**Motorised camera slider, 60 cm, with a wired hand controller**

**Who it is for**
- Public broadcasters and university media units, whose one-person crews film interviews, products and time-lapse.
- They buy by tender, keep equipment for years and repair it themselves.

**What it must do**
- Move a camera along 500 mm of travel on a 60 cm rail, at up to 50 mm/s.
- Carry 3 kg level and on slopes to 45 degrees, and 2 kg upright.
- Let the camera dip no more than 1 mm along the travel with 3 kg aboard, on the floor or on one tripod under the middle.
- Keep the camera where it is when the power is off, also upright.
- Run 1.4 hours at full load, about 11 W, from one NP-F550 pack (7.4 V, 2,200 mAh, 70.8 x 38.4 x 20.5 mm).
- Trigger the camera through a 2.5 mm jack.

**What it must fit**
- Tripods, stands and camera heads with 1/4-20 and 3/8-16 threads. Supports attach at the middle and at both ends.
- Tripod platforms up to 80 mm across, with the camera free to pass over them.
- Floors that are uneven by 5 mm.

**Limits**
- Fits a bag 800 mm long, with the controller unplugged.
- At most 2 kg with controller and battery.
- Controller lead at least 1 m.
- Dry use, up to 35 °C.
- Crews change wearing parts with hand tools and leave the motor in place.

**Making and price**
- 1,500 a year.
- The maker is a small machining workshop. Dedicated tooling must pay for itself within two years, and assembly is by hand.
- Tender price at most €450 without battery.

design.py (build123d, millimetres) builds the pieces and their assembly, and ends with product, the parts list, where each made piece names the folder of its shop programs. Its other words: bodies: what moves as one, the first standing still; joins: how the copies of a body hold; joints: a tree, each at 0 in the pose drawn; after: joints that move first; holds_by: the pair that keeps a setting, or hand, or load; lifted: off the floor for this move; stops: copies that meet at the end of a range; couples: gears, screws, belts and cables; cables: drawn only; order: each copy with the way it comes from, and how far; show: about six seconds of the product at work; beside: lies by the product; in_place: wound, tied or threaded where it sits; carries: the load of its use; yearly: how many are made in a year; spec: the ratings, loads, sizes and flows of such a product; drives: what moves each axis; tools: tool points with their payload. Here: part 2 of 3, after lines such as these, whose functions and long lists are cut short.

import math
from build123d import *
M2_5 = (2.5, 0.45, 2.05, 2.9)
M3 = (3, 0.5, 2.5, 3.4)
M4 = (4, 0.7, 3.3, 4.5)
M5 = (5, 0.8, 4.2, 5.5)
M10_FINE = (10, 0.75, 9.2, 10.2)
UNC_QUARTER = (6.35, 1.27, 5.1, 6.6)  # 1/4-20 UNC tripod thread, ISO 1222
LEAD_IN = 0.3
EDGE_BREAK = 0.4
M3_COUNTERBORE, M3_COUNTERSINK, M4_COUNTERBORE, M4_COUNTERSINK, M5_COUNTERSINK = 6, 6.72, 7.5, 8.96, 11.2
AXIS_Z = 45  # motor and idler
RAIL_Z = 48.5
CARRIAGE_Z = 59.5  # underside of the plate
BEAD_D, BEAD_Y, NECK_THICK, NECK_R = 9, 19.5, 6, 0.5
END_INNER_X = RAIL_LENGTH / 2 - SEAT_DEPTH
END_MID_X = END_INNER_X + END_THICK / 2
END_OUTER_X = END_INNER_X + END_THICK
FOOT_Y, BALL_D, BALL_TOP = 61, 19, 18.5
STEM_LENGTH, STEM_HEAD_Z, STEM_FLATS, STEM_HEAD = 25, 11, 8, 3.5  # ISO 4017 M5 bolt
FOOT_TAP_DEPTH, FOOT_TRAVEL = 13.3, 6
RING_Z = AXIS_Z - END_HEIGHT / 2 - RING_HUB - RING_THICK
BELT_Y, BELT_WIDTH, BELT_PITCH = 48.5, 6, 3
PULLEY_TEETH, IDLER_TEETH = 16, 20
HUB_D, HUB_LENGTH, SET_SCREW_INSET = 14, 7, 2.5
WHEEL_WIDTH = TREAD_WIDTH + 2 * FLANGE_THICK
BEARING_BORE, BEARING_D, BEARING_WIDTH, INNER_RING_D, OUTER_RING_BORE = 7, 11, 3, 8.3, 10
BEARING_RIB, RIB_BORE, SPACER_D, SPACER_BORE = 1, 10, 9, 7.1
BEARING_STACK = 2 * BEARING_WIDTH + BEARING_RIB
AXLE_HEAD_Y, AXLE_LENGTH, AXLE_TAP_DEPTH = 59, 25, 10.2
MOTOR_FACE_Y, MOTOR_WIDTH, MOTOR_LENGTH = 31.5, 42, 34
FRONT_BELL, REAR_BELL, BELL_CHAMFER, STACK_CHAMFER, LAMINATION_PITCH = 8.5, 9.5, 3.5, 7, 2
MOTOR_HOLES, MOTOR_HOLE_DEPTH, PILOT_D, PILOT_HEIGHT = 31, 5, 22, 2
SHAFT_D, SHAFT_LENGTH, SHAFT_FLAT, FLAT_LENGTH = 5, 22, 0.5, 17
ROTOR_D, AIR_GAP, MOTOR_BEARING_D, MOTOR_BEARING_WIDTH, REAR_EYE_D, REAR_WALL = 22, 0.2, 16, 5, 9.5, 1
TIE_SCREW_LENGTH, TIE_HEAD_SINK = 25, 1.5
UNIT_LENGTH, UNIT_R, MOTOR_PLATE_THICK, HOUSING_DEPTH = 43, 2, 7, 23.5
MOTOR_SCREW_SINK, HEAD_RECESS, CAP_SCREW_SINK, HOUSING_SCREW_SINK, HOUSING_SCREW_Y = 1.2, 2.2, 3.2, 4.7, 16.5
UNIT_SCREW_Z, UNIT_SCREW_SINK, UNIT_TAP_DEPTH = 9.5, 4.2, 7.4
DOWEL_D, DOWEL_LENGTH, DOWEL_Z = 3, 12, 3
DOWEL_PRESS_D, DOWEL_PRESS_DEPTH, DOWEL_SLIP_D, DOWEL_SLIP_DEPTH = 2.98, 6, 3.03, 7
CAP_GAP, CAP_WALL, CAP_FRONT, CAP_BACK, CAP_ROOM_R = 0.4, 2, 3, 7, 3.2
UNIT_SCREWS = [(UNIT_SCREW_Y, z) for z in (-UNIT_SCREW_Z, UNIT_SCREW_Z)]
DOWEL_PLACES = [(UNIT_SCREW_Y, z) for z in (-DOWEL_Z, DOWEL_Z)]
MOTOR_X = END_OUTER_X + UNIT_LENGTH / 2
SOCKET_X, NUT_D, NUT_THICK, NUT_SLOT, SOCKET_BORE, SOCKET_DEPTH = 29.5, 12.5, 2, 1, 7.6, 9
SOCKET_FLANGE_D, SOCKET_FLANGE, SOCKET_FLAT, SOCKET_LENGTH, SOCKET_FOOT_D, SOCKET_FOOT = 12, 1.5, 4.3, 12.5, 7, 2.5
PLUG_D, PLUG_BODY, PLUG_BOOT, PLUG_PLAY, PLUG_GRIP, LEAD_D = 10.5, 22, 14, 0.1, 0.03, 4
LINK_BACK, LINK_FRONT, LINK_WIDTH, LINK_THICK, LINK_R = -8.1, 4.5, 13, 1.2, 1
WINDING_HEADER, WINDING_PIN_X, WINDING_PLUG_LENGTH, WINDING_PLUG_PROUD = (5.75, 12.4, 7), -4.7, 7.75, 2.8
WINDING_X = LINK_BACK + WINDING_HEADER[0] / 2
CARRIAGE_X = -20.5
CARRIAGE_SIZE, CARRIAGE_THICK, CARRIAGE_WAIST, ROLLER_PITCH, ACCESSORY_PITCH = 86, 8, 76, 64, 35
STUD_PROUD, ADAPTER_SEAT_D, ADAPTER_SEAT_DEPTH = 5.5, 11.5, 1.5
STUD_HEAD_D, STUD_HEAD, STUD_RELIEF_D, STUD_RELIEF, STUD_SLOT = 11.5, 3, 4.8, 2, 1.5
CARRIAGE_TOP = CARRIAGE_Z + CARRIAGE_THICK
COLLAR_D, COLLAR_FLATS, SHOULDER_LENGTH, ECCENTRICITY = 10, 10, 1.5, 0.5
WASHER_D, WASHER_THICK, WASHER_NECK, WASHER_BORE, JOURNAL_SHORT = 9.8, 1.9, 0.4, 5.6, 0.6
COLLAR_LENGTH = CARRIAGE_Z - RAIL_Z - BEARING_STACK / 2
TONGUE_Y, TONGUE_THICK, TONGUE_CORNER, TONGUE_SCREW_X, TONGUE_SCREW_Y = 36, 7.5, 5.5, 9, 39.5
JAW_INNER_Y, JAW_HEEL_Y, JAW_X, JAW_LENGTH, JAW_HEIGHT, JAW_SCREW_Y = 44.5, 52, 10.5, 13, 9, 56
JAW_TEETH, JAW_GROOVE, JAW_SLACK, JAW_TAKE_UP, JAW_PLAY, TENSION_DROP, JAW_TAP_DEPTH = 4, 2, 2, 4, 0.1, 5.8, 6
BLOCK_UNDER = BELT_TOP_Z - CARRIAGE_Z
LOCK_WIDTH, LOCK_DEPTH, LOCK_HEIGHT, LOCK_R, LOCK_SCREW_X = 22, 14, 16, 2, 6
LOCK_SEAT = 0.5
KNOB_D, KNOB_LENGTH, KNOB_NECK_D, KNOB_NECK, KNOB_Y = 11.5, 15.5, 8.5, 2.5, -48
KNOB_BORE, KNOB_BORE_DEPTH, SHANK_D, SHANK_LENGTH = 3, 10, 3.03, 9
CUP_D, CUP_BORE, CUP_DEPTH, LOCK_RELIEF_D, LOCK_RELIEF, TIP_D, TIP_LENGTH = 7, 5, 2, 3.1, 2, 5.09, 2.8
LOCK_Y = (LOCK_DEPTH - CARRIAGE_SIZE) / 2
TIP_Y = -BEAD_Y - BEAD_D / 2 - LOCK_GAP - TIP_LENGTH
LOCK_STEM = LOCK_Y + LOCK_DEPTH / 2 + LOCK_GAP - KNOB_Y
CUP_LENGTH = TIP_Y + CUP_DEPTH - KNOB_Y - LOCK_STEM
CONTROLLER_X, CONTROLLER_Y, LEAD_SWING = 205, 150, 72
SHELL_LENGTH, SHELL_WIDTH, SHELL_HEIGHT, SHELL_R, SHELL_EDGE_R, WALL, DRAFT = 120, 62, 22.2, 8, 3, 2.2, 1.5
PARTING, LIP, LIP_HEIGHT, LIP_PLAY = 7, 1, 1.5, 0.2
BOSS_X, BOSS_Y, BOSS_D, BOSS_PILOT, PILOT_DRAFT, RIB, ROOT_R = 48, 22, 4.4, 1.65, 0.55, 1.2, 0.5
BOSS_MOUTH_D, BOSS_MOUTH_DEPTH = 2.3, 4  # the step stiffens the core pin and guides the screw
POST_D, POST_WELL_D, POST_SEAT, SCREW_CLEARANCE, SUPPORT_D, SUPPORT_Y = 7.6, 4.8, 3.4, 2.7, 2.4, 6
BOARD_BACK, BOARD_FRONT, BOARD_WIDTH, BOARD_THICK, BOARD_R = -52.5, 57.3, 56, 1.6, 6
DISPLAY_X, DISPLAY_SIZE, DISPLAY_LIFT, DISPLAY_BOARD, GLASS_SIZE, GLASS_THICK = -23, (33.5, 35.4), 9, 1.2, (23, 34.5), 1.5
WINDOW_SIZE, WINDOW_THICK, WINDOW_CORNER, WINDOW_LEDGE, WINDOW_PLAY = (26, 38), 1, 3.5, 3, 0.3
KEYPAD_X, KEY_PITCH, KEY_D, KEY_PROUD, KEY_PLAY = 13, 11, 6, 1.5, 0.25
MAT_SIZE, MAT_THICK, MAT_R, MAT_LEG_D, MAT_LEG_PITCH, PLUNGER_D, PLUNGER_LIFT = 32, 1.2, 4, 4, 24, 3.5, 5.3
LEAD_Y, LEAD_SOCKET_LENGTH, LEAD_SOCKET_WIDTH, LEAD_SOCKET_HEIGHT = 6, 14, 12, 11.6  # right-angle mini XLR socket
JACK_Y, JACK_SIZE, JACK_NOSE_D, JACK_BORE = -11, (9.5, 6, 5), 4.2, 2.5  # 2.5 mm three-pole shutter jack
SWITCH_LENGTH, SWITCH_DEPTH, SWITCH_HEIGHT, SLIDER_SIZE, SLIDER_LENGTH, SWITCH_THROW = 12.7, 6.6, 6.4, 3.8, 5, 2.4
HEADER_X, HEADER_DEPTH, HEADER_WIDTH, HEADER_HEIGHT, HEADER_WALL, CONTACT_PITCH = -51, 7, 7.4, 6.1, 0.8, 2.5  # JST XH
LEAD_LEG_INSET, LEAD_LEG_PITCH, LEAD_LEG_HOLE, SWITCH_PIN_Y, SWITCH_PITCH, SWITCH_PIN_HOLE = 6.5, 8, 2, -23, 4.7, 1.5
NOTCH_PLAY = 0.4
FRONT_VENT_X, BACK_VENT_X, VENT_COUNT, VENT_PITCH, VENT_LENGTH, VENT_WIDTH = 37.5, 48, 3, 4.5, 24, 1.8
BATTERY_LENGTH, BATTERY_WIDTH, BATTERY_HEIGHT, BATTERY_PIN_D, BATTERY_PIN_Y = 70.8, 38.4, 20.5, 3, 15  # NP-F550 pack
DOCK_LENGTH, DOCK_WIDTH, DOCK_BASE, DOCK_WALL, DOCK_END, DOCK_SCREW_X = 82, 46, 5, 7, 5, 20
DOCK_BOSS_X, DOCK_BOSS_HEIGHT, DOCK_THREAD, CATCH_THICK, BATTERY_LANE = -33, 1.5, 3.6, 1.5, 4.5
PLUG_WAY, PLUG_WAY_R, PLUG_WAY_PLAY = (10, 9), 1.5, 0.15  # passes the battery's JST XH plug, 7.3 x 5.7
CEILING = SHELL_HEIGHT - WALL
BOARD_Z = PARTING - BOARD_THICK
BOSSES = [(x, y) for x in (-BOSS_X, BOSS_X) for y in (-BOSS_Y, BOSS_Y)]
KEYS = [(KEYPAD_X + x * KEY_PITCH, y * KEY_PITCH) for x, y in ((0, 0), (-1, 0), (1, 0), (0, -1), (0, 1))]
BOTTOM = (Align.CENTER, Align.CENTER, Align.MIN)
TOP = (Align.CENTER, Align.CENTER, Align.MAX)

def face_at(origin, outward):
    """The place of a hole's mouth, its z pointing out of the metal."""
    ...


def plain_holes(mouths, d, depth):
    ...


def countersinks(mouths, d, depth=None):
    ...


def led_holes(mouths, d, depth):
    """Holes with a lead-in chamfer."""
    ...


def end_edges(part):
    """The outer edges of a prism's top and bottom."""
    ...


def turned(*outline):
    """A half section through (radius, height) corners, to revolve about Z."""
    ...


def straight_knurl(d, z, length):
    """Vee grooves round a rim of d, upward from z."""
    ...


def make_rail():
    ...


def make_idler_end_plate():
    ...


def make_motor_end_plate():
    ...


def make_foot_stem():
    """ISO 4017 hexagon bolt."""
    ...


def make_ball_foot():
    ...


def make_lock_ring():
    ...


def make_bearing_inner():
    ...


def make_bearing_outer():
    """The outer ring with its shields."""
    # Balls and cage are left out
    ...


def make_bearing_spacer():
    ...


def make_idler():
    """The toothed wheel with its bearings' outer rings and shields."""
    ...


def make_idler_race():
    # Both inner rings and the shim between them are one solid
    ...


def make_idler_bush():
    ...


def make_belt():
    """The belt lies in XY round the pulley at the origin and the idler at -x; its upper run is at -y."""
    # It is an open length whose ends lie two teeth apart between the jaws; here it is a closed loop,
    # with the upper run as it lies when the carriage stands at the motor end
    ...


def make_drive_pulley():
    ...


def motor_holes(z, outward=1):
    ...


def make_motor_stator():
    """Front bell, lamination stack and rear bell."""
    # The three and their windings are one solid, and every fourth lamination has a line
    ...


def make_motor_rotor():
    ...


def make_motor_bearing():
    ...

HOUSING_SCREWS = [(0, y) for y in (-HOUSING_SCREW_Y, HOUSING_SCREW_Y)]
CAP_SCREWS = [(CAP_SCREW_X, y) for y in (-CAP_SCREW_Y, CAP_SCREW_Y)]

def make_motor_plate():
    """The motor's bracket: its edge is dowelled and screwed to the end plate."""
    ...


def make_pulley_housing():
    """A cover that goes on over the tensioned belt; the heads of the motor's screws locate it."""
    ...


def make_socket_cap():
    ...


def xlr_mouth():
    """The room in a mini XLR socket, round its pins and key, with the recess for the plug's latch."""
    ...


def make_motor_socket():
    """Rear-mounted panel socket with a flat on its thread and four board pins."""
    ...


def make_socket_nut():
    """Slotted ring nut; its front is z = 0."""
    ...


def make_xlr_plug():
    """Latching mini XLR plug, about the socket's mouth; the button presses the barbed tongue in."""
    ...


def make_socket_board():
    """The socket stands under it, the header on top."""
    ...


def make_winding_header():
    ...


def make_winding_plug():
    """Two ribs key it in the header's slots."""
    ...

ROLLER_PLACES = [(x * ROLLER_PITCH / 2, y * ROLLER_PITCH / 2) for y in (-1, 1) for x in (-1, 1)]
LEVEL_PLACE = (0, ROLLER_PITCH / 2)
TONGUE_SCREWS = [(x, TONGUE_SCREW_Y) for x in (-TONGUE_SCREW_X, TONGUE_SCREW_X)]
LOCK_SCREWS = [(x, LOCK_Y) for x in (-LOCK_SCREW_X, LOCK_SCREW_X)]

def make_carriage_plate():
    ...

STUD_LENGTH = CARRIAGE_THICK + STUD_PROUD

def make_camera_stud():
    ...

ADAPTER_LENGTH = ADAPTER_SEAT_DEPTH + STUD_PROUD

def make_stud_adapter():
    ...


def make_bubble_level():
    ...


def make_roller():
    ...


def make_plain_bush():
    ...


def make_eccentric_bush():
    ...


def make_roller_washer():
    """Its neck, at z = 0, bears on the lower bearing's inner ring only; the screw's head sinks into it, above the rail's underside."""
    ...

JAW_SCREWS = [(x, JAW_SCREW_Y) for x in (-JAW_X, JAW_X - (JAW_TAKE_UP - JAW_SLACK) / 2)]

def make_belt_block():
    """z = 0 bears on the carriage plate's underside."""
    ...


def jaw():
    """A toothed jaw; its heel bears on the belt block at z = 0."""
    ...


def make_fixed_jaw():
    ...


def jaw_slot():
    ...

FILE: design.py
def make_sliding_jaw():
    with BuildPart() as part:
        add(jaw())
        extrude(jaw_slot(), -JAW_HEIGHT, mode=Mode.SUBTRACT)
        led_holes([face_at((JAW_LENGTH / 2, BELT_Y, -TENSION_DROP), (1, 0, 0))], M3[3], JAW_LENGTH)
    return part.part


LOCK_DROP = CARRIAGE_Z + LOCK_SEAT - RAIL_Z


def lock_outline():
    with BuildSketch() as outline:
        RectangleRounded(LOCK_WIDTH, LOCK_DEPTH, LOCK_R)
    return outline.sketch


def make_lock_block():
    screws = [face_at((x, 0, -LOCK_HEIGHT), (0, 0, -1)) for x in (-LOCK_SCREW_X, LOCK_SCREW_X)]
    with BuildPart() as block:
        extrude(lock_outline(), -LOCK_HEIGHT)
        chamfer(end_edges(block), LEAD_IN)
        plain_holes(screws, M3[3], LOCK_HEIGHT)
        countersinks(screws, M3_COUNTERSINK)
        led_holes([face_at((0, -LOCK_DEPTH / 2, -LOCK_DROP), (0, -1, 0))], M4[0], LOCK_DEPTH)
    return block.part


def make_lock_screw():
    """The shank below z = 0 passes through the block's thread and is pressed into the knob; the cup holds the tip and is the outward stop."""
    with BuildPart() as screw:
        Cylinder(M4[0] / 2, LOCK_STEM - LOCK_RELIEF, align=BOTTOM)
        chamfer(screw.edges().sort_by(Axis.Z)[0], EDGE_BREAK)
        Cylinder(LOCK_RELIEF_D / 2, LOCK_STEM, align=BOTTOM)
        Cylinder(SHANK_D / 2, SHANK_LENGTH, align=TOP)
        chamfer(screw.edges().sort_by(Axis.Z)[0], LEAD_IN)
        with Locations((0, 0, LOCK_STEM)):
            Cylinder(CUP_D / 2, CUP_LENGTH, align=BOTTOM)
        led_holes([Pos(Z=LOCK_STEM + CUP_LENGTH)], CUP_BORE, CUP_DEPTH)
    return screw.part


def make_lock_knob():
    with BuildPart() as knob:
        revolve(turned((0, 0), (KNOB_NECK_D / 2, 0), (KNOB_D / 2, -KNOB_NECK), (KNOB_D / 2, -KNOB_LENGTH), (0, -KNOB_LENGTH)), Axis.Z)
        chamfer(knob.edges().sort_by(Axis.Z)[0], EDGE_BREAK)
        straight_knurl(KNOB_D, -KNOB_LENGTH, KNOB_LENGTH)
        led_holes([Pos()], KNOB_BORE, KNOB_BORE_DEPTH)
    return knob.part


def make_lock_tip():
    """A nylon pad; its cup is deeper than its widest gap to the rail, so it cannot drop out."""
    with BuildPart() as tip:
        Cylinder(TIP_D / 2, TIP_LENGTH, align=BOTTOM)
        chamfer(tip.edges().sort_by(Axis.Z)[0], LEAD_IN)
    return tip.part


# ---------------------------------------------------------------- hand controller


def shell_plan(inset, z=PARTING):
    with BuildSketch(Plane.XY.offset(z)) as plan:
        RectangleRounded(SHELL_LENGTH - 2 * inset, SHELL_WIDTH - 2 * inset, SHELL_R - inset)
    return plan.sketch


def shell_body(side, inset=0):
    """The drafted outside of the front (1) or back (-1) shell; with an inset of one wall, the room in it."""
    depth = (SHELL_HEIGHT - PARTING if side > 0 else PARTING) - inset
    with BuildPart() as body:
        extrude(shell_plan(inset), depth, dir=(0, 0, side), taper=DRAFT)
        fillet(body.faces().sort_by(Axis.Z)[-1 if side > 0 else 0].edges(), SHELL_EDGE_R - inset)
    return body.part


def drafted_pins(places, z, d, height, draft=DRAFT):
    """Cones that are d across at z and widen over height, upward if it is positive."""
    with BuildPart() as pins:
        with Locations(*[face_at((x, y, z), (0, 0, height)) for x, y in places]):
            Cone(d / 2, d / 2 + abs(height) * math.tan(math.radians(draft)), abs(height), align=BOTTOM)
    return pins.part


def pin_roots(shell, z):
    return [edge for edge in shell.edges().filter_by_position(Axis.Z, z - 0.01, z + 0.01) if edge.is_closed]


def front_notches():
    """Openings in the front shell's rim for the motor lead, the shutter jack and the power switch."""
    openings = (((SHELL_LENGTH / 2 - WALL / 2, LEAD_Y), 90, LEAD_SOCKET_WIDTH, LEAD_SOCKET_HEIGHT),
                ((SHELL_LENGTH / 2 - WALL / 2, JACK_Y), 90, JACK_NOSE_D, JACK_SIZE[2]),
                ((DISPLAY_X, WALL / 2 - SHELL_WIDTH / 2), 0, SLIDER_SIZE + SWITCH_THROW, (SWITCH_HEIGHT + SLIDER_SIZE) / 2))
    with BuildPart() as notches:
        for place, turn, width, height in openings:
            with BuildSketch(Plane.XY.offset(PARTING + height + NOTCH_PLAY)):
                with Locations(place):
                    Rectangle(width + 2 * NOTCH_PLAY, 2 * WALL, rotation=turn)
            extrude(amount=-height - NOTCH_PLAY - LIP_HEIGHT, taper=-DRAFT)
    return notches.part


def window_plan(inset=0):
    with BuildSketch() as plan:
        RectangleRounded(WINDOW_SIZE[0] - 2 * inset, WINDOW_SIZE[1] - 2 * inset, WINDOW_CORNER - inset / 2)
    return plan.sketch


def vents(x, z):
    """Air comes in under the stepper driver and leaves above it."""
    with BuildSketch(Plane.XY.offset(z)) as slots:
        with Locations((x, 0)):
            with GridLocations(VENT_PITCH, 0, VENT_COUNT, 1):
                SlotOverall(VENT_LENGTH, VENT_WIDTH, rotation=90)
    return slots.sketch


def plug_way(inset=0):
    """The opening for the battery's plug; the battery plate's boss then shuts it."""
    with BuildSketch() as opening:
        with Locations((DOCK_BOSS_X, 0)):
            RectangleRounded(PLUG_WAY[0] - 2 * inset, PLUG_WAY[1] - 2 * inset, PLUG_WAY_R - inset)
    return opening.sketch


def make_front_shell():
    outside, room, notches = shell_body(1), shell_body(1, WALL), front_notches()
    bosses = drafted_pins(BOSSES, PARTING, BOSS_D, CEILING - PARTING)
    pilots = [drafted_pins(BOSSES, CEILING, BOSS_PILOT, PARTING - CEILING, PILOT_DRAFT),
              drafted_pins(BOSSES, PARTING + BOSS_MOUTH_DEPTH, BOSS_MOUTH_D, -BOSS_MOUTH_DEPTH, PILOT_DRAFT)]
    top = Pos(DISPLAY_X, 0, SHELL_HEIGHT)
    with BuildPart() as shell:
        add(outside)
        add(room, mode=Mode.SUBTRACT)
        extrude(shell_plan(WALL - LIP) - shell_plan(WALL), -LIP_HEIGHT)
        add(bosses)
        fillet(pin_roots(shell, CEILING), ROOT_R)
        with BuildSketch(Plane.XY.offset(CEILING)):
            with Locations(*[(x, math.copysign((BOSS_Y + SHELL_WIDTH / 2 - WALL / 2) / 2, y)) for x, y in BOSSES]):
                Rectangle(RIB, SHELL_WIDTH / 2 - WALL / 2 - BOSS_Y)
        extrude(amount=PARTING + 2 - CEILING, taper=0.7)
        add(pilots, mode=Mode.SUBTRACT)
        add(notches, mode=Mode.SUBTRACT)
        extrude(top * window_plan(-WINDOW_PLAY), -WINDOW_THICK, mode=Mode.SUBTRACT)
        extrude(top * window_plan(WINDOW_LEDGE), -WALL, mode=Mode.SUBTRACT)
        plain_holes([Pos(x, y, SHELL_HEIGHT) for x, y in KEYS], KEY_D + 2 * KEY_PLAY, WALL)
        extrude(vents(FRONT_VENT_X, CEILING), WALL, mode=Mode.SUBTRACT)
    return shell.part


def screw_wells():
    return drafted_pins(BOSSES, POST_SEAT, POST_WELL_D, -POST_SEAT)


def lip_recess():
    with BuildPart() as recess:
        extrude(shell_plan(WALL - LIP - LIP_PLAY), -LIP_HEIGHT - LIP_PLAY)
    return recess.part


def make_back_shell():
    outside, room, recess, wells = shell_body(-1), shell_body(-1, WALL), lip_recess(), screw_wells()
    posts = drafted_pins(BOSSES, BOARD_Z, POST_D, WALL - BOARD_Z)
    supports = drafted_pins([(KEYPAD_X + x, y) for x in (-SUPPORT_Y, SUPPORT_Y) for y in (-SUPPORT_Y, SUPPORT_Y)], BOARD_Z, SUPPORT_D, WALL - BOARD_Z)
    with BuildPart() as shell:
        add(outside)
        add(room, mode=Mode.SUBTRACT)
        add(recess, mode=Mode.SUBTRACT)
        add([posts, supports])
        fillet(pin_roots(shell, WALL), ROOT_R)
        add(wells, mode=Mode.SUBTRACT)
        plain_holes([Pos(x, y, BOARD_Z) for x, y in BOSSES] + [Pos(x, 0, BOARD_Z) for x in (-DOCK_SCREW_X, DOCK_SCREW_X)], SCREW_CLEARANCE, BOARD_Z)
        extrude(plug_way(), WALL, mode=Mode.SUBTRACT)
        extrude(vents(BACK_VENT_X, 0), WALL, mode=Mode.SUBTRACT)
    return shell.part


def make_window():
    with BuildPart() as window:
        extrude(window_plan(), WINDOW_THICK)
    return window.part


def make_keypad():
    """Five keys on a mat that stands on four legs; z = 0 is the mat's top."""
    keys = [(x - KEYPAD_X, y) for x, y in KEYS]
    legs = [(x * MAT_LEG_PITCH / 2, y * MAT_LEG_PITCH / 2) for x in (-1, 1) for y in (-1, 1)]
    under = [drafted_pins(legs, PARTING - CEILING, MAT_LEG_D, CEILING - PARTING),
             drafted_pins(keys, PARTING + PLUNGER_LIFT - CEILING, PLUNGER_D, CEILING - PARTING - PLUNGER_LIFT)]
    with BuildPart() as keypad:
        with BuildSketch():
            RectangleRounded(MAT_SIZE, MAT_SIZE, MAT_R)
        extrude(amount=-MAT_THICK)
        with Locations(*keys):
            Cylinder(KEY_D / 2, WALL + KEY_PROUD, align=BOTTOM)
        fillet(keypad.edges().group_by(Axis.Z)[-1], 1)
        add(under)
    return keypad.part


def board_outline():
    with BuildSketch() as outline:
        with Locations(((BOARD_BACK + BOARD_FRONT) / 2, 0)):
            Rectangle(BOARD_FRONT - BOARD_BACK, BOARD_WIDTH)
        fillet(outline.vertices().group_by(Axis.X)[-1], BOARD_R)
        fillet(outline.vertices().group_by(Axis.X)[0], BOARD_R / 2)
    return outline.sketch


def make_board():
    with BuildPart() as board:
        extrude(board_outline(), BOARD_THICK)
        with Locations(*BOSSES):
            Hole(SCREW_CLEARANCE / 2)
        with Locations((SHELL_LENGTH / 2 - LEAD_LEG_INSET, LEAD_Y)):
            with GridLocations(0, LEAD_LEG_PITCH, 1, 2):
                Hole(LEAD_LEG_HOLE / 2)
        with Locations((DISPLAY_X, SWITCH_PIN_Y)):
            with GridLocations(SWITCH_PITCH, 0, 3, 1):
                Hole(SWITCH_PIN_HOLE / 2)
    return board.part


DISPLAY_HEADER_X = DISPLAY_SIZE[0] / 2 - 2
DISPLAY_FOOT = (2.5 - DISPLAY_SIZE[0] / 2, DISPLAY_SIZE[1] / 2 - 2.5)


def make_display():
    """1.3 inch OLED module on its pin header and two feet."""
    with BuildPart() as display:
        with Locations((0, 0, DISPLAY_LIFT)):
            Box(*DISPLAY_SIZE, DISPLAY_BOARD, align=BOTTOM)
            Box(*GLASS_SIZE, DISPLAY_BOARD + GLASS_THICK, align=BOTTOM)
        with Locations((DISPLAY_HEADER_X, 0)):
            Box(2.54, 4 * 2.54, DISPLAY_LIFT, align=BOTTOM)
        with Locations(*[(DISPLAY_FOOT[0], side * DISPLAY_FOOT[1]) for side in (-1, 1)]):
            Cylinder(2, DISPLAY_LIFT, align=BOTTOM)
    return display.part


BEHIND = (Align.MAX, Align.CENTER, Align.CENTER)
AHEAD = (Align.MIN, Align.CENTER, Align.CENTER)


def make_lead_socket():
    """Right-angle board socket for the two motor windings; its mouth is at z = 0."""
    mouth = xlr_mouth()
    with BuildPart() as socket:
        Box(LEAD_SOCKET_WIDTH, LEAD_SOCKET_HEIGHT, LEAD_SOCKET_LENGTH, align=TOP)
        add(mouth, mode=Mode.SUBTRACT)
    return socket.part


def make_shutter_jack():
    """Its mouth is at x = 0."""
    mouth = face_at((0, 0, 0), (1, 0, 0))
    with BuildPart() as jack:
        with Locations((BOARD_FRONT - SHELL_LENGTH / 2, 0, 0)):
            Box(*JACK_SIZE, align=BEHIND)
        with Locations(mouth):
            Cylinder(JACK_NOSE_D / 2, JACK_SIZE[0], align=TOP)
        led_holes([mouth], JACK_BORE, JACK_SIZE[0] + 2)
    return jack.part


def make_switch_body():
    """Right-angle slide switch; its face is at y = 0."""
    front = (Align.CENTER, Align.MIN, Align.CENTER)
    with BuildPart() as body:
        Box(SWITCH_LENGTH, SWITCH_DEPTH, SWITCH_HEIGHT, align=front)
        Box(SLIDER_SIZE + SWITCH_THROW, SWITCH_DEPTH / 2, SLIDER_SIZE + 0.2, align=front, mode=Mode.SUBTRACT)
    return body.part


def make_switch_slider():
    with BuildPart() as slider:
        with Locations((0, SWITCH_DEPTH / 2 - 0.1, 0)):
            Box(SLIDER_SIZE, SLIDER_LENGTH + SWITCH_DEPTH / 2, SLIDER_SIZE, align=(Align.CENTER, Align.MAX, Align.CENTER))
        chamfer(slider.edges().group_by(Axis.Y)[0], LEAD_IN)
    return slider.part


HEADER_MOUTH = (HEADER_WIDTH - 2 * HEADER_WALL, HEADER_HEIGHT - 2 * HEADER_WALL)


def make_battery_header():
    with BuildPart() as header:
        Box(HEADER_DEPTH, HEADER_WIDTH, HEADER_HEIGHT, align=AHEAD)
        Box(HEADER_DEPTH - HEADER_WALL, *HEADER_MOUTH, align=AHEAD, mode=Mode.SUBTRACT)
        with Locations((0, 0, HEADER_HEIGHT / 2)):
            Box(HEADER_DEPTH / 2, 1.2, 2 * HEADER_WALL, align=AHEAD, mode=Mode.SUBTRACT)
    return header.part


def make_battery_plug():
    with BuildPart() as plug:
        with Locations((-1, 0, 0)):
            Box(HEADER_DEPTH - HEADER_WALL + 1, HEADER_MOUTH[0] + PLUG_GRIP, HEADER_MOUTH[1] + PLUG_GRIP, align=AHEAD)
        with Locations((-1, 0, HEADER_MOUTH[1] / 2)):
            Box(HEADER_DEPTH / 2, 1, HEADER_WALL, align=AHEAD)
    return plug.part


BATTERY_X = DOCK_END + (BATTERY_LENGTH - DOCK_LENGTH) / 2
BATTERY_PINS = [face_at((BATTERY_X - BATTERY_LENGTH / 2, y, -DOCK_BASE - 4), (-1, 0, 0)) for y in (-BATTERY_PIN_Y, BATTERY_PIN_Y)]
BATTERY_GROOVES = [(0, side * BATTERY_WIDTH / 2, -DOCK_BASE - 2.5) for side in (-1, 1)]


def make_battery_plate():
    """NP-F plate with side tongues, two contact pins and a sprung catch; z = 0 bears on the shell."""
    rear = BATTERY_X + BATTERY_LENGTH / 2
    with BuildPart() as plate:
        with BuildSketch():
            RectangleRounded(DOCK_LENGTH, DOCK_WIDTH, 3)
        extrude(amount=-DOCK_BASE - DOCK_WALL)
        with Locations((DOCK_END, 0, -DOCK_BASE)):
            Box(DOCK_LENGTH, BATTERY_WIDTH + 0.4, DOCK_WALL, align=TOP, mode=Mode.SUBTRACT)
        with Locations(*BATTERY_GROOVES):
            Box(BATTERY_LENGTH, 2, 1.2)
        with Locations(*BATTERY_PINS):
            Cylinder(BATTERY_PIN_D / 2, 6, align=TOP)
        with Locations((DOCK_LENGTH / 2, 0, (CATCH_THICK - DOCK_BASE) / 2)):
            Box(17, 12, DOCK_BASE - CATCH_THICK, align=BEHIND, mode=Mode.SUBTRACT)
        with Locations(*[(DOCK_LENGTH / 2, y, 0) for y in (-5.5, 5.5)]):
            Box(17, 1, 2 * DOCK_BASE, align=BEHIND, mode=Mode.SUBTRACT)
        with BuildSketch(Plane.XZ):
            Polygon((rear, -DOCK_BASE), (rear, -DOCK_BASE - 0.7), (rear + 4, -DOCK_BASE), align=None)
        extrude(amount=5, both=True)
        extrude(plug_way(PLUG_WAY_PLAY), DOCK_BOSS_HEIGHT)
        plain_holes([Pos(x, 0) for x in (-DOCK_SCREW_X, DOCK_SCREW_X)], M2_5[0], DOCK_THREAD)
    return plate.part


def make_battery():
    with BuildPart() as battery:
        with Locations((BATTERY_X, 0, -DOCK_BASE)):
            Box(BATTERY_LENGTH, BATTERY_WIDTH, BATTERY_HEIGHT, align=TOP)
        fillet(battery.edges().group_by(Axis.Z)[0], 3)
        with Locations(*BATTERY_GROOVES):
            Box(DOCK_LENGTH, 2.4, 1.4, mode=Mode.SUBTRACT)
        plain_holes(BATTERY_PINS, BATTERY_PIN_D, 8)
    return battery.part


# ---------------------------------------------------------------- standard fasteners


def shank(d, length):
    r, tip = d / 2, 0.12 * d
    return (r, tip - length), (r - tip, -length), (0, -length)


def hex_socket(top, flats, depth):
    with BuildSketch(Plane.XY.offset(top)) as socket:
        RegularPolygon(flats / 2, 6, major_radius=False)
    extrude(socket.sketch, -depth, mode=Mode.SUBTRACT)


def make_cap_screw(d, length):
    """ISO 4762."""
    r, key = {3: (2.75, 2.5), 4: (3.5, 3)}[d]
    with BuildPart() as screw:
        revolve(turned((0, d), (0.9 * r, d), (r, 0.9 * d), (r, 0), (d / 2, 0), *shank(d, length)), Axis.Z)
        hex_socket(d, key, 0.55 * d)
    return screw.part


def dome_head(r, height, rim, crown):
    with BuildSketch(Plane.XZ) as head:
        with BuildLine():
            Polyline((crown, height), (0, height), (0, 0), (r, 0), (r, rim))
            SagittaArc((r, rim), (crown, height), -0.12 * height)
        make_face()
    return head.sketch


def make_button_screw(d, length):
    """ISO 7380."""
    r, key = {2.5: (2.35, 1.5), 3: (2.85, 2)}[d]
    with BuildPart() as screw:
        revolve(dome_head(r, 0.55 * d, 0.08 * d, 0.65 * key), Axis.Z)
        revolve(turned((0, 0), (d / 2, 0), *shank(d, length)), Axis.Z)
        hex_socket(0.55 * d, key, 0.35 * d)
    return screw.part


def make_countersunk_screw(d, length):
    """ISO 10642."""
    with BuildPart() as screw:
        revolve(turned((0, 0), (1.12 * d, 0), (d / 2, -0.62 * d), *shank(d, length)), Axis.Z)
        hex_socket(0, {3: 2, 4: 2.5, 5: 3}[d], 0.4 * d)
    return screw.part


def make_pan_screw(d, length):
    """Cross-recessed pan head."""
    r, height = {2.2: (2.1, 1.8), 3: (2.8, 2.4)}[d]
    with BuildPart() as screw:
        revolve(dome_head(r, height, 0.45 * height, 0.55 * r), Axis.Z)
        revolve(turned((0, 0), (d / 2, 0), *shank(d, length)), Axis.Z)
        with Locations(Pos(Z=height), Pos(Z=height) * Rot(Z=90)):
            Box(r, 0.2 * d, height / 2, align=TOP, mode=Mode.SUBTRACT)
    return screw.part


def make_set_screw(d, length):
    """ISO 4026."""
    with BuildPart() as screw:
        revolve(turned((0, 0), (d / 2, 0), *shank(d, length)), Axis.Z)
        hex_socket(0, d / 2, d / 2)
    return screw.part


def make_dowel():
    """ISO 2338."""
    with BuildPart() as dowel:
        Cylinder(DOWEL_D / 2, DOWEL_LENGTH, align=BOTTOM)
        chamfer(end_edges(dowel), LEAD_IN)
    return dowel.part


# ---------------------------------------------------------------- places

FLIP = Rot(180, 0, 0)
TO_X, FROM_X, TO_Y, FROM_Y = Rot(0, 90, 0), Rot(0, -90, 0), Rot(-90, 0, 0), Rot(90, 0, 0)
ON_EDGE = Plane.YZ.location
FEET = [(x, y) for x in (-END_MID_X, END_MID_X) for y in (-FOOT_Y, FOOT_Y)]
MOTOR = Pos(MOTOR_X, MOTOR_FACE_Y, AXIS_Z) * TO_Y
PULLEY = Pos(MOTOR_X, BELT_Y, AXIS_Z) * TO_Y
IDLER = Pos(-END_MID_X, BELT_Y, AXIS_Z) * TO_Y
CARRIAGE = Pos(CARRIAGE_X, 0, CARRIAGE_Z)
SET_SCREW_Z = -WHEEL_WIDTH / 2 - SET_SCREW_INSET
# The belt-side rollers stand on eccentrics, turned to the middle of their range.
ROLLER_AXES = [(CARRIAGE_X + x + (math.copysign(ECCENTRICITY, x) if y > 0 else 0), y) for x, y in ROLLER_PLACES]
WHEELS = [Pos(x, y, RAIL_Z) for x, y in ROLLER_AXES]
BEARINGS = [wheel * Pos(Z=side * (BEARING_WIDTH + BEARING_RIB) / 2) for wheel in WHEELS for side in (-1, 1)]
ROLLER_WASHER_Z = -COLLAR_LENGTH - BEARING_STACK
SOCKET = MOTOR * Pos(SOCKET_X, 0, -MOTOR_LENGTH - NUT_THICK) * FLIP
LINK_Z = SOCKET_LENGTH - MOTOR_LENGTH - NUT_THICK
WINDING = MOTOR * Pos(SOCKET_X + WINDING_X, 0, LINK_Z + LINK_THICK)
CONTROLLER = Pos(CONTROLLER_X, CONTROLLER_Y, DOCK_BASE + BATTERY_HEIGHT)
BOARD_TOP = CONTROLLER * Pos(Z=PARTING)
LEAD_SOCKET = BOARD_TOP * Pos(SHELL_LENGTH / 2, LEAD_Y, LEAD_SOCKET_HEIGHT / 2) * TO_X * Rot(Z=-90)
HEADER = BOARD_TOP * Pos(HEADER_X, 0, HEADER_HEIGHT / 2)
SWITCH = BOARD_TOP * Pos(DISPLAY_X, -BOARD_WIDTH / 2, SWITCH_HEIGHT / 2)

if __name__ == "__main__":
    foot, stem, ring, roller = make_ball_foot(), make_foot_stem(), make_lock_ring(), make_roller()
    inner, outer, idler_bush, washer = make_bearing_inner(), make_bearing_outer(), make_idler_bush(), make_roller_washer()
    plain_bush, eccentric_bush, motor_bearing, dowel = make_plain_bush(), make_eccentric_bush(), make_motor_bearing(), make_dowel()
    set_screw, xlr_plug = make_set_screw(3, 4), make_xlr_plug()
    assembly = Compound(children=[
        Pos(Z=RAIL_Z) * make_rail(),  # Rail-1
        Pos(-END_MID_X, 0, AXIS_Z) * ON_EDGE * make_idler_end_plate(),  # Idler end plate-1
        Pos(END_MID_X, 0, AXIS_Z) * ON_EDGE * make_motor_end_plate(),  # Motor end plate-1
        *[face_at((end * END_OUTER_X, y, RAIL_Z), (end, 0, 0)) * make_countersunk_screw(5, 20) for end in (-1, 1) for y in (-BEAD_Y, BEAD_Y)],  # Rail screw
        *[Pos(x, y) * foot for x, y in FEET],  # Ball foot
        *[Pos(x, y, STEM_HEAD_Z) * FLIP * stem for x, y in FEET],  # Foot stem
        *[Pos(x, y, RING_Z) * ring for x, y in FEET],  # Lock ring
        IDLER * Rot(Z=180 / IDLER_TEETH) * make_idler(),  # Idler-1
        IDLER * make_idler_race(),  # Idler race-1
        *[IDLER * turn * Pos(Z=WHEEL_WIDTH / 2) * idler_bush for turn in (FLIP, Rot())],  # Idler bush
        Pos(-END_MID_X, AXLE_HEAD_Y, AXIS_Z) * TO_Y * make_cap_screw(4, AXLE_LENGTH),  # Idler axle-1
        *[place * inner for place in BEARINGS],  # Bearing inner ring
        *[place * outer for place in BEARINGS],  # Bearing outer ring
        *[wheel * make_bearing_spacer() for wheel in WHEELS],  # Bearing spacer
        PULLEY * make_belt(),  # Belt-1
        PULLEY * make_drive_pulley(),  # Drive pulley-1
        PULLEY * Pos(SHAFT_D / 2 - SHAFT_FLAT + 4, 0, SET_SCREW_Z) * TO_X * set_screw,  # Set screw-1
        PULLEY * Pos(0, -SHAFT_D / 2 - 4, SET_SCREW_Z) * FROM_Y * set_screw,  # Set screw-2
        MOTOR * make_motor_stator(),  # Motor stator-1
        MOTOR * make_motor_rotor(),  # Motor rotor-1
        *[MOTOR * Pos(Z=z) * motor_bearing for z in (0, REAR_WALL + MOTOR_BEARING_WIDTH - MOTOR_LENGTH)],  # Motor bearing
        *[MOTOR * place * make_pan_screw(3, TIE_SCREW_LENGTH) for place in motor_holes(TIE_HEAD_SINK - MOTOR_LENGTH, -1)],  # Motor tie screw
        MOTOR * make_motor_plate(),  # Motor plate-1
        MOTOR * Pos(Z=MOTOR_PLATE_THICK) * make_pulley_housing(),  # Pulley housing-1
        MOTOR * make_socket_cap(),  # Socket cap-1
        SOCKET * make_motor_socket(),  # Motor socket-1
        SOCKET * make_socket_nut(),  # Socket nut-1
        MOTOR * Pos(SOCKET_X, 0, LINK_Z) * make_socket_board(),  # Socket board-1
        WINDING * make_winding_header(),  # Winding header-1
        WINDING * make_winding_plug(),  # Winding plug-1
        *[MOTOR * place * make_cap_screw(3, 10) for place in motor_holes(MOTOR_PLATE_THICK - MOTOR_SCREW_SINK)],  # Motor screw
        *[MOTOR * Pos(x, y, MOTOR_PLATE_THICK + HOUSING_DEPTH - HOUSING_SCREW_SINK) * make_cap_screw(3, 25) for x, y in HOUSING_SCREWS],  # Housing screw
        *[MOTOR * Pos(x, y, MOTOR_PLATE_THICK - CAP_SCREW_SINK) * make_cap_screw(3, 10) for x, y in CAP_SCREWS],  # Cap screw
        *[Pos(END_INNER_X + UNIT_SCREW_SINK, y, AXIS_Z + z) * FROM_X * make_cap_screw(4, 12) for y, z in UNIT_SCREWS],  # Unit screw
        *[Pos(END_OUTER_X - DOWEL_PRESS_DEPTH, y, AXIS_Z + z) * TO_X * dowel for y, z in DOWEL_PLACES],  # Dowel
        CARRIAGE * make_carriage_plate(),  # Carriage plate-1
        CARRIAGE * make_camera_stud(),  # Camera stud-1
        CARRIAGE * Pos(Z=CARRIAGE_THICK - ADAPTER_SEAT_DEPTH) * make_stud_adapter(),  # Stud adapter-1
        CARRIAGE * Pos(*LEVEL_PLACE, CARRIAGE_THICK) * make_bubble_level(),  # Bubble level-1
        *[Pos(x, y, RAIL_Z) * roller for x, y in ROLLER_AXES],  # Roller
        *[Pos(x, y, CARRIAGE_Z) * plain_bush for x, y in ROLLER_AXES[:2]],  # Plain bush
        *[Pos(x, y, CARRIAGE_Z) * Rot(Z=turn) * eccentric_bush for (x, y), turn in zip(ROLLER_AXES[2:], (0, 180))],  # Eccentric bush
        *[CARRIAGE * Pos(x, y, ROLLER_WASHER_Z) * washer for x, y in ROLLER_PLACES],  # Roller washer
        *[CARRIAGE * Pos(x, y, ROLLER_WASHER_Z - WASHER_THICK) * FLIP * make_countersunk_screw(4, 22) for x, y in ROLLER_PLACES],  # Roller screw
        CARRIAGE * make_belt_block(),  # Belt block-1
        *[CARRIAGE * Pos(x, y, -TONGUE_THICK) * FLIP * make_button_screw(3, 12) for x, y in TONGUE_SCREWS],  # Block screw
        CARRIAGE * Pos(-JAW_X, 0, BLOCK_UNDER) * make_fixed_jaw(),  # Fixed jaw-1
        CARRIAGE * Pos(JAW_X, 0, BLOCK_UNDER) * make_sliding_jaw(),  # Sliding jaw-1
        *[CARRIAGE * Pos(x, y, BLOCK_UNDER - JAW_HEIGHT) * FLIP * make_button_screw(3, 14) for x, y in JAW_SCREWS],  # Jaw screw
        CARRIAGE * Pos(JAW_X + JAW_LENGTH / 2, BELT_Y, BLOCK_UNDER - TENSION_DROP) * TO_X * make_cap_screw(3, 30),  # Tension screw-1
        CARRIAGE * Pos(0, LOCK_Y, LOCK_SEAT) * make_lock_block(),  # Lock block-1
        *[CARRIAGE * Pos(x, y, LOCK_SEAT - LOCK_HEIGHT) * FLIP * make_countersunk_screw(3, 20) for x, y in LOCK_SCREWS],  # Lock block screw
        Pos(CARRIAGE_X, KNOB_Y, RAIL_Z) * TO_Y * make_lock_screw(),  # Lock screw-1
        Pos(CARRIAGE_X, KNOB_Y, RAIL_Z) * TO_Y * make_lock_knob(),  # Lock knob-1
        Pos(CARRIAGE_X, TIP_Y, RAIL_Z) * TO_Y * make_lock_tip(),  # Lock tip-1
        SOCKET * xlr_plug,  # Motor plug-1
        CONTROLLER * make_back_shell(),  # Back shell-1
        CONTROLLER * make_front_shell(),  # Front shell-1
        *[CONTROLLER * Pos(x, y, POST_SEAT) * FLIP * make_pan_screw(2.2, 13) for x, y in BOSSES],  # Shell screw
        CONTROLLER * Pos(DISPLAY_X, 0, SHELL_HEIGHT - WINDOW_THICK) * make_window(),  # Window-1

        CONTROLLER * Pos(KEYPAD_X, 0, CEILING) * make_keypad(),  # Keypad-1
        CONTROLLER * Pos(Z=BOARD_Z) * make_board(),  # Board-1
        BOARD_TOP * Pos(DISPLAY_X, 0) * make_display(),  # Display-1
        BOARD_TOP * Pos(SHELL_LENGTH / 2, JACK_Y, JACK_SIZE[2] / 2) * make_shutter_jack(),  # Shutter jack-1
        LEAD_SOCKET * make_lead_socket(),  # Lead socket-1
        LEAD_SOCKET * xlr_plug,  # Lead plug-1
        SWITCH * make_switch_body(),  # Power switch-1
        SWITCH * Pos(X=SWITCH_THROW / 2) * make_switch_slider(),  # Switch slider-1
        HEADER * make_battery_header(),  # Battery header-1
        HEADER * make_battery_plug(),  # Battery plug-1
        CONTROLLER * make_battery_plate(),  # Battery plate-1
        *[CONTROLLER * Pos(x, 0, WALL) * make_button_screw(2.5, 5) for x in (-DOCK_SCREW_X, DOCK_SCREW_X)],  # Plate screw
        CONTROLLER * make_battery(),  # Battery-1
    ])


# ---------------------------------------------------------------- product


def copies(name, *numbers):
    return [f"{name}-{n}" for n in numbers]


def thread(size, start, end, male=False):
    return {"male": male, "d": size[0], "pitch": size[1], "from": list(start), "to": list(end)}


def made(folder, material, finish, **more):
    return {"folder": folder, "material": material, "finish": finish, **more}


def put(names, way=None, travel=None):
    return {"put": names if isinstance(names, list) else [names], **({"from": list(way), "travel": travel} if way else {})}


def bearing(n):
    return [f"Bearing inner ring-{n}", f"Bearing outer ring-{n}"]


def way(place, point, heading):
    """A point of a cable and its heading there, given about a place."""
    return ["frame", (place * Pos(*point)).position, (place * Pos(*heading)).position - place.position]


def motor_lead(pin):
    """From the motor's rear bell past the socket board, in a loop that lets the cap stand off, and into the winding plug."""
    y, lane = pin * CONTACT_PITCH, math.copysign(LINK_WIDTH / 2 + 0.2 + 1.2 * abs(pin), pin)
    rear, far = REAR_BELL - 2.5 - MOTOR_LENGTH, SOCKET_X + LINK_FRONT
    x, top = SOCKET_X + WINDING_X, LINK_Z + LINK_THICK + WINDING_HEADER[2] + WINDING_PLUG_PROUD
    return [way(MOTOR, (MOTOR_WIDTH / 2, lane, rear), X), way(MOTOR, (far - 4, lane, rear), X), way(MOTOR, (far, lane, rear + 4), Z), way(MOTOR, (far, lane, top - 1), Z),
            way(MOTOR, ((far + x) / 2, (lane + y) / 2, top + 4), Vector(x - far, y - lane).normalized()), way(MOTOR, (x, y, top), MINUS_Z)]


def battery_lead(side):
    """From the battery plate under the board, wide of the header's solder pins, and round the board's edge into the plug."""
    y, lane, z = side * CONTACT_PITCH / 2, side * BATTERY_LANE, WALL + 0.8
    return [way(CONTROLLER, (DOCK_BOSS_X, y, DOCK_BOSS_HEIGHT), (-0.7, side * 0.3, 0.65)), way(CONTROLLER, (HEADER_X + HEADER_DEPTH + 2, lane, z), MINUS_X),
            way(CONTROLLER, (BOARD_BACK, lane, z), MINUS_X), way(CONTROLLER, (BOARD_BACK - 4, (y + lane) / 2, z + 3.7), (0, -side * 0.35, 0.95)),
            way(HEADER, (-1, y, 0.4), X)]


def control_lead():
    """From the controller along the floor, round the motor end and up into the motor plug."""
    floor, turn = LEAD_D / 2, MOTOR_X + LEAD_SWING
    return [way(LEAD_SOCKET, (0, 0, PLUG_BODY + PLUG_BOOT), Z), way(Pos(turn, MOTOR_FACE_Y + HOUSING_DEPTH, floor), (0, 0, 0), MINUS_Y),
            way(Pos(turn, -FOOT_Y / 2, AXIS_Z / 2), (0, 0, 0), (0, -0.95, 0.3)), way(Pos((turn + MOTOR_X + SOCKET_X) / 2, -FOOT_Y, AXIS_Z - 8), (0, 0, 0), (-0.95, 0, 0.3)),
            way(SOCKET, (0, 0, PLUG_BODY + PLUG_BOOT), MINUS_Z)]


X, Y, Z = (1, 0, 0), (0, 1, 0), (0, 0, 1)
MINUS_X, MINUS_Y, MINUS_Z = (-1, 0, 0), (0, -1, 0), (0, 0, -1)
ALU, BLACK, RED = "aluminium 6061-T6", "#2e2f31 anodised", "#e0262b anodised"
# The high-torque type has magnets between its stator teeth and gives a quarter more than the plain motor of this size and winding
STEPPER = "NEMA 17 high-torque stepper motor 42 x 34 with stator magnets, 1.5 A, 1.7 ohm, 0.4 N m, with four leads"
TOOTHED_IDLER = "toothed idler HTD 3M, 20 teeth, with two ball bearings, bore 6, for a 6 mm belt"
XLR_PLUG = "mini XLR plug, 4 pins, 5 A, keyed and latching, on the motor lead"
POWER_SWITCH = "slide switch SPDT, right angle, 6 A 28 V"
BALL_BEARING = "ball bearing MR117ZZ 7 x 11 x 3"
STROKE = END_INNER_X - CARRIAGE_SIZE / 2
PULLEY_DEGREES_A_MM = 360 / (PULLEY_TEETH * BELT_PITCH)
IDLER_DEGREES_A_MM = 360 / (IDLER_TEETH * BELT_PITCH)
DRIVE_NEWTONS = 35
FOOT_TURN = 360 * FOOT_TRAVEL / M5[1]
FOUR = (1, 2, 3, 4)
BUSHES = copies("Plain bush", 1, 2) + copies("Eccentric bush", 1, 2)
ON_BOARD = ["Display-1", "Lead socket-1", "Shutter jack-1", "Battery header-1", "Power switch-1"]
MOTOR_PARTS = ["Motor stator-1", "Motor rotor-1", *copies("Motor bearing", 1, 2), *copies("Motor tie screw", *FOUR)]

product = {
    "name": "Motorised camera slider, 60 cm",
    "yearly": 1500,
    "pieces": {
        "Rail": made("rail", "aluminium 6063-T6", BLACK),
        "Idler end plate": made("idler_end_plate", ALU, BLACK),
        "Motor end plate": made("motor_end_plate", ALU, BLACK),
        "Ball foot": made("ball_foot", "rubber NR", "black rubber"),
        "Lock ring": made("lock_ring", ALU, RED),
        "Idler bush": made("idler_bush", "brass C360", "brass"),
        "Bearing spacer": made("bearing_spacer", "brass C360", "brass"),
        "Motor plate": made("motor_plate", ALU, BLACK),
        "Pulley housing": made("pulley_housing", ALU, BLACK),
        "Socket cap": made("socket_cap", ALU, BLACK),
        "Carriage plate": made("carriage_plate", ALU, BLACK, threads=[thread(UNC_QUARTER, (0, 0, 0), (0, 0, CARRIAGE_THICK - ADAPTER_SEAT_DEPTH))]),
        "Camera stud": made("camera_stud", "stainless steel 303", "stainless steel", threads=[thread(UNC_QUARTER, (0, 0, STUD_RELIEF), (0, 0, STUD_LENGTH), True)]),
        "Roller": made("roller", "acetal (POM)", "black plastic"),
        "Plain bush": made("plain_bush", ALU, BLACK),
        "Eccentric bush": made("eccentric_bush", ALU, BLACK),
        "Roller washer": made("roller_washer", "stainless steel 303", "stainless steel"),
        "Belt block": made("belt_block", ALU, BLACK),
        "Fixed jaw": made("fixed_jaw", ALU, "aluminium"),
        "Sliding jaw": made("sliding_jaw", ALU, "aluminium"),
        "Lock block": made("lock_block", ALU, BLACK, threads=[thread(M4, (0, -LOCK_DEPTH / 2, -LOCK_DROP), (0, LOCK_DEPTH / 2, -LOCK_DROP))]),
        "Lock screw": made("lock_screw", "alloy steel 42CrMo4", "zinc steel", threads=[thread(M4, (0, 0, 0), (0, 0, LOCK_STEM - LOCK_RELIEF), True)]),
        "Lock knob": made("lock_knob", ALU, RED),
        "Lock tip": made("lock_tip", "PA6", "grey plastic"),
        "Front shell": made("front_shell", "ABS", "black plastic"),
        "Back shell": made("back_shell", "ABS", "black plastic"),
        "Keypad": made("keypad", "silicone", "#55575b plastic"),
        "Window": made("window", "acrylic", "clear"),
        "Board": made("board", "FR4", "green plastic"),
        "Socket board": made("socket_board", "FR4", "green plastic"),
        "Motor stator": {"bought": STEPPER, "finish": "#38383b paint", "grams": 158, "threads": [thread(M3, m.position, m.position - (0, 0, MOTOR_HOLE_DEPTH)) for m in motor_holes(0)]},
        "Motor rotor": {"bought": STEPPER, "finish": "steel", "grams": 46},
        "Motor bearing": {"bought": STEPPER, "finish": "steel", "grams": 5},
        "Motor tie screw": {"bought": STEPPER, "finish": "zinc steel", "grams": 1.5},
        "Drive pulley": {"bought": "timing pulley HTD 3M, 16 teeth, bore 5, for a 6 mm belt", "material": "aluminium", "finish": "aluminium", "grams": 6,
                         "threads": [thread(M3, (HUB_D / 2 * x, HUB_D / 2 * y, SET_SCREW_Z), (SHAFT_D / 2 * x, SHAFT_D / 2 * y, SET_SCREW_Z)) for x, y in ((1, 0), (0, -1))]},
        "Idler": {"bought": TOOTHED_IDLER, "material": "aluminium", "finish": BLACK, "grams": 7},
        "Idler race": {"bought": TOOTHED_IDLER, "material": "bearing steel 100Cr6", "finish": "steel", "grams": 1.3},
        "Belt": {"bought": "toothed belt HTD 3M x 6, glass cord, cut to 439 teeth", "material": "rubber", "finish": "black rubber", "grams": 20},
        "Bearing inner ring": {"bought": BALL_BEARING, "material": "bearing steel 100Cr6", "finish": "steel", "grams": 0.3},
        "Bearing outer ring": {"bought": BALL_BEARING, "material": "bearing steel 100Cr6", "finish": "steel", "grams": 0.5},
        "Motor socket": {"bought": "mini XLR panel socket with board pins, 4 pins, 5 A, M10 x 0.75", "material": "brass", "finish": "chrome", "grams": 5,
                         "threads": [thread(M10_FINE, (0, 0, 0), (0, 0, -NUT_THICK - CAP_FRONT), True)]},
        "Socket nut": {"bought": "slotted ring nut M10 x 0.75", "material": "brass", "finish": "chrome", "grams": 0.7, "threads": [thread(M10_FINE, (0, 0, 0), (0, 0, -NUT_THICK))]},
        "Winding header": {"bought": "JST XH header, 4 pins, 3 A, top entry", "finish": "white plastic", "grams": 0.5},
        "Winding plug": {"bought": "JST XH plug, 4 pins, 3 A", "finish": "white plastic", "grams": 0.3},
        # The adapter's outer 3/8-16 thread takes the user's camera head and is not listed
        "Stud adapter": {"bought": "tripod thread adapter 1/4-20 to 3/8-16", "material": "stainless steel", "finish": "stainless steel", "grams": 2,
                         "threads": [thread(UNC_QUARTER, (0, 0, 0), (0, 0, ADAPTER_LENGTH))]},
        "Bubble level": {"bought": "round bubble level 10 x 6", "material": "acrylic", "finish": "#d9e6a8 plastic", "grams": 0.5},
        "Motor plug": {"bought": XLR_PLUG, "finish": "black plastic", "grams": 9},
        "Lead plug": {"bought": XLR_PLUG, "finish": "black plastic", "grams": 9},
        "Lead socket": {"bought": "mini XLR board socket, right angle, 4 pins, 5 A", "finish": "black plastic", "grams": 4},
        "Shutter jack": {"bought": "2.5 mm three-pole board jack", "finish": "black plastic", "grams": 0.5},
        "Display": {"bought": "OLED display module 1.3 inch, I2C, 3.3 V 0.1 W", "finish": "#14243a plastic", "grams": 6},
        "Power switch": {"bought": POWER_SWITCH, "finish": "steel", "grams": 1.5},
        "Switch slider": {"bought": POWER_SWITCH, "finish": "black plastic", "grams": 0.2},
        "Battery header": {"bought": "JST XH header, 2 pins, 3 A, side entry", "finish": "white plastic", "grams": 0.3},
        "Battery plug": {"bought": "JST XH plug, 2 pins, 3 A", "finish": "white plastic", "grams": 0.2},
        "Battery plate": {"bought": "NP-F battery holder plate with two M2.5 brass inserts and two leads, 3 A", "material": "ABS", "finish": "black plastic", "grams": 18,
                          "threads": [thread(M2_5, (x, 0, 0), (x, 0, -DOCK_THREAD)) for x in (-DOCK_SCREW_X, DOCK_SCREW_X)]},
        "Battery": {"bought": "NP-F550 lithium-ion battery pack 7.4 V 2200 mAh with protection circuit and thermistor", "finish": "dark grey plastic", "grams": 98},
        "Shell screw": {"bought": "TAPPING 2.2x13"},
        "Plate screw": {"bought": "ISO7380 M2.5x5"},
        "Foot stem": {"bought": "ISO4017 M5x25"},
        "Rail screw": {"bought": "ISO10642 M5x20"},
        "Idler axle": {"bought": "ISO4762 M4x25"},
        "Set screw": {"bought": "ISO4026 M3x4"},
        "Motor screw": {"bought": "ISO4762 M3x10"},
        "Housing screw": {"bought": "ISO4762 M3x25"},
        "Cap screw": {"bought": "ISO4762 M3x10"},
        "Unit screw": {"bought": "ISO4762 M4x12", "finish": "blackened steel"},
        "Dowel": {"bought": "ISO2338 3x12"},
        "Roller screw": {"bought": "ISO10642 M4x22", "finish": "stainless steel"},
        "Block screw": {"bought": "ISO7380 M3x12", "finish": "stainless steel"},
        "Jaw screw": {"bought": "ISO7380 M3x14", "finish": "stainless steel"},
        "Tension screw": {"bought": "ISO4762 M3x30", "finish": "blackened steel"},
        "Lock block screw": {"bought": "ISO10642 M3x20", "finish": "stainless steel"},
    },
    "bodies": {
        # The belt runs with the carriage and the controller lies loose on the floor; both are counted with the frame
        "frame": ["Rail-1"],
        "carriage": ["Carriage plate-1", "Camera stud-1", "Stud adapter-1", "Bubble level-1", *BUSHES, *copies("Roller washer", *FOUR),
                     *copies("Roller screw", *FOUR), *copies("Bearing inner ring", *range(1, 9)), *copies("Bearing spacer", *FOUR),
                     "Belt block-1", *copies("Block screw", 1, 2),
                     "Fixed jaw-1", "Sliding jaw-1", *copies("Jaw screw", 1, 2), "Tension screw-1", "Lock block-1", *copies("Lock block screw", 1, 2)],
        "rotor": ["Motor rotor-1", "Drive pulley-1", *copies("Set screw", 1, 2)],
        "idler": ["Idler-1"],
        "lock": ["Lock screw-1", "Lock knob-1", "Lock tip-1"],
        "switch": ["Switch slider-1"],
        **{f"roller {n}": [f"Roller-{n}", *copies("Bearing outer ring", 2 * n - 1, 2 * n)] for n in FOUR},
        **{f"foot {n}": [f"Ball foot-{n}", f"Foot stem-{n}"] for n in FOUR},
        **{f"ring {n}": [f"Lock ring-{n}"] for n in FOUR},
    },
    "joins": [
        # Roller screws, idler axle, set screws, jaw screws and camera stud go in with thread locker, which is not listed as a join
        *[[f"Bearing outer ring-{k}", f"Roller-{(k + 1) // 2}", "press"] for k in range(1, 9)],
        *[[f"Ball foot-{n}", f"Foot stem-{n}", "overmould"] for n in FOUR],
        *[[f"Dowel-{n}", "Motor end plate-1", "press"] for n in (1, 2)],
        ["Bubble level-1", "Carriage plate-1", "glue"],
        ["Lock screw-1", "Lock knob-1", "press"],
        ["Lock screw-1", "Lock tip-1", "press"],
        ["Window-1", "Front shell-1", "glue"],
        *[[part, "Board-1", "solder"] for part in ON_BOARD],
        ["Battery-1", "Battery plate-1", "snap"],
        *[[part, "Socket board-1", "solder"] for part in ("Motor socket-1", "Winding header-1")],
        ["Lead plug-1", "Lead socket-1", "snap"],
        ["Motor plug-1", "Motor socket-1", "snap"],
        ["Battery plug-1", "Battery header-1", "press"],
        ["Winding plug-1", "Winding header-1", "press"],
    ],
    "joints": [
        {"name": "travel", "type": "slide", "on": "frame", "moves": "carriage", "at": [CARRIAGE_X, 0, RAIL_Z], "axis": X, "range": [-STROKE - CARRIAGE_X, STROKE - CARRIAGE_X]},
        {"name": "motor", "type": "hinge", "on": "frame", "moves": "rotor", "at": [MOTOR_X, MOTOR_FACE_Y, AXIS_Z], "axis": Y},
        {"name": "idler", "type": "hinge", "on": "frame", "moves": "idler", "at": [-END_MID_X, BELT_Y, AXIS_Z], "axis": Y},
        *[{"name": f"roller {n}", "type": "hinge", "on": "carriage", "moves": f"roller {n}", "at": [x, y, RAIL_Z], "axis": Z} for n, (x, y) in zip(FOUR, ROLLER_AXES)],
        {"name": "lock", "type": "screw", "on": "carriage", "moves": "lock", "at": [CARRIAGE_X, LOCK_Y, RAIL_Z], "axis": Y, "pitch": M4[1], "range": [-360, 360]},
        *[{"name": f"foot {n}", "type": "screw", "on": "frame", "moves": f"foot {n}", "at": [x, y, RING_Z], "axis": MINUS_Z, "pitch": M5[1], "range": [0, FOOT_TURN],
           "lifted": True, "holds_by": [f"Lock ring-{n}", "Idler end plate-1" if x < 0 else "Motor end plate-1"]} for n, (x, y) in zip(FOUR, FEET)],
        *[{"name": f"ring {n}", "type": "screw", "on": f"foot {n}", "moves": f"ring {n}", "at": [x, y, RING_Z], "axis": Z, "pitch": M5[1], "range": [0, FOOT_TURN],
           "lifted": True, "after": {f"foot {n}": FOOT_TURN}} for n, (x, y) in zip(FOUR, FEET)],
        {"name": "power", "type": "slide", "on": "frame", "moves": "switch", "at": SWITCH.position, "axis": X, "range": [-SWITCH_THROW, 0], "holds_by": ["Switch slider-1", "Power switch-1"]},
    ],
    "stops": [
        *[{"joint": "power", "at": at, "between": ["Switch slider-1", "Power switch-1"]} for at in (-SWITCH_THROW, 0)],
        {"joint": "travel", "at": -STROKE - CARRIAGE_X, "between": ["Carriage plate-1", "Idler end plate-1"]},
        {"joint": "travel", "at": STROKE - CARRIAGE_X, "between": ["Carriage plate-1", "Motor end plate-1"]},
        {"joint": "lock", "at": 360, "between": ["Lock tip-1", "Rail-1"]},
        {"joint": "lock", "at": -360, "between": ["Lock screw-1", "Lock block-1"]},
    ],
    "couples": [
        {"follows": "motor", "drive": "travel", "ratio": PULLEY_DEGREES_A_MM, "between": ["Drive pulley-1", "Sliding jaw-1"], "belt": "Belt-1"},
        {"follows": "idler", "drive": "travel", "ratio": IDLER_DEGREES_A_MM, "between": ["Idler-1", "Fixed jaw-1"], "belt": "Belt-1"},
        *[{"follows": f"roller {n}", "drive": "travel", "between": [f"Roller-{n}", "Rail-1"], "friction": True} for n in FOUR],
    ],
    # At 1.2 A, 80% of its rating, the motor's 0.32 N m on the pulley's 7.64 radius holds 42 N; at 62.5 rpm 35 N are left. Upright, 2 kg with carriage, friction and speeding up take 24.5 N,
    # 70% of that; 3 kg take 34.3 N. The belt can be driven backwards, so on a slope the lock is closed before the power goes off.
    "drives": [{"joint": "travel", "by": ["Motor stator-1", "Motor rotor-1"], "rated": DRIVE_NEWTONS, "peak": 42, "speed": 50}],
    "tools": [{"on": "Carriage plate-1", "at": [CARRIAGE_X, 0, CARRIAGE_TOP], "payload_kg": 3}],  # level and to 45 degrees; 2 kg upright
    "order": [
        *[{"group": f"roller {n}", "steps": [put(f"Roller-{n}"), put(bearing(2 * n - 1), MINUS_Z, 8), put(f"Bearing spacer-{n}", Z, 8),
                                            put(bearing(2 * n), Z, 8), put(bush, Z, 14)]} for n, bush in zip(FOUR, BUSHES)],
        {"group": "lock", "steps": [put("Lock block-1"), put("Lock screw-1", Y, 32), put("Lock knob-1", MINUS_Y, 12), put("Lock tip-1", Y, 8)]},
        {"group": "carriage", "steps": [
            put("Carriage plate-1"), put("Camera stud-1", MINUS_Z, 20), put("Stud adapter-1", Z, 12), put("Bubble level-1", Z, 12),
            put("Belt block-1", MINUS_Z, 15), put(copies("Block screw", 1, 2), MINUS_Z, 18),
            put("@lock", MINUS_Z, 10), put(copies("Lock block screw", 1, 2), MINUS_Z, 25),
            *[step for n in FOUR for step in (put(f"@roller {n}", MINUS_Z, 20), put(f"Roller washer-{n}", MINUS_Z, 8), put(f"Roller screw-{n}", MINUS_Z, 28))]]},
        {"group": "idler", "steps": [put(["Idler-1", "Idler race-1"]), put("Idler bush-1", MINUS_Y, 8), put("Idler bush-2", Y, 8)]},
        {"group": "socket", "steps": [put("Socket board-1"), put("Motor socket-1", MINUS_Y, 8), put("Winding header-1", Y, 8)]},
        # The winding plug hangs on the motor's leads and goes in through the cap's open side, as the cap is brought to the motor
        {"group": "cap", "steps": [put("Socket cap-1"), {"put": ["@socket"], "path": [[0, NUT_THICK + CAP_FRONT + 0.3, 0], [-20, 0, 0]]}, put("Socket nut-1", MINUS_Y, 8),
                                   {"put": ["Winding plug-1"], "path": [[0, WINDING_PLUG_LENGTH - WINDING_PLUG_PROUD + 0.2, 0], [-10, 0, 0]]}]},
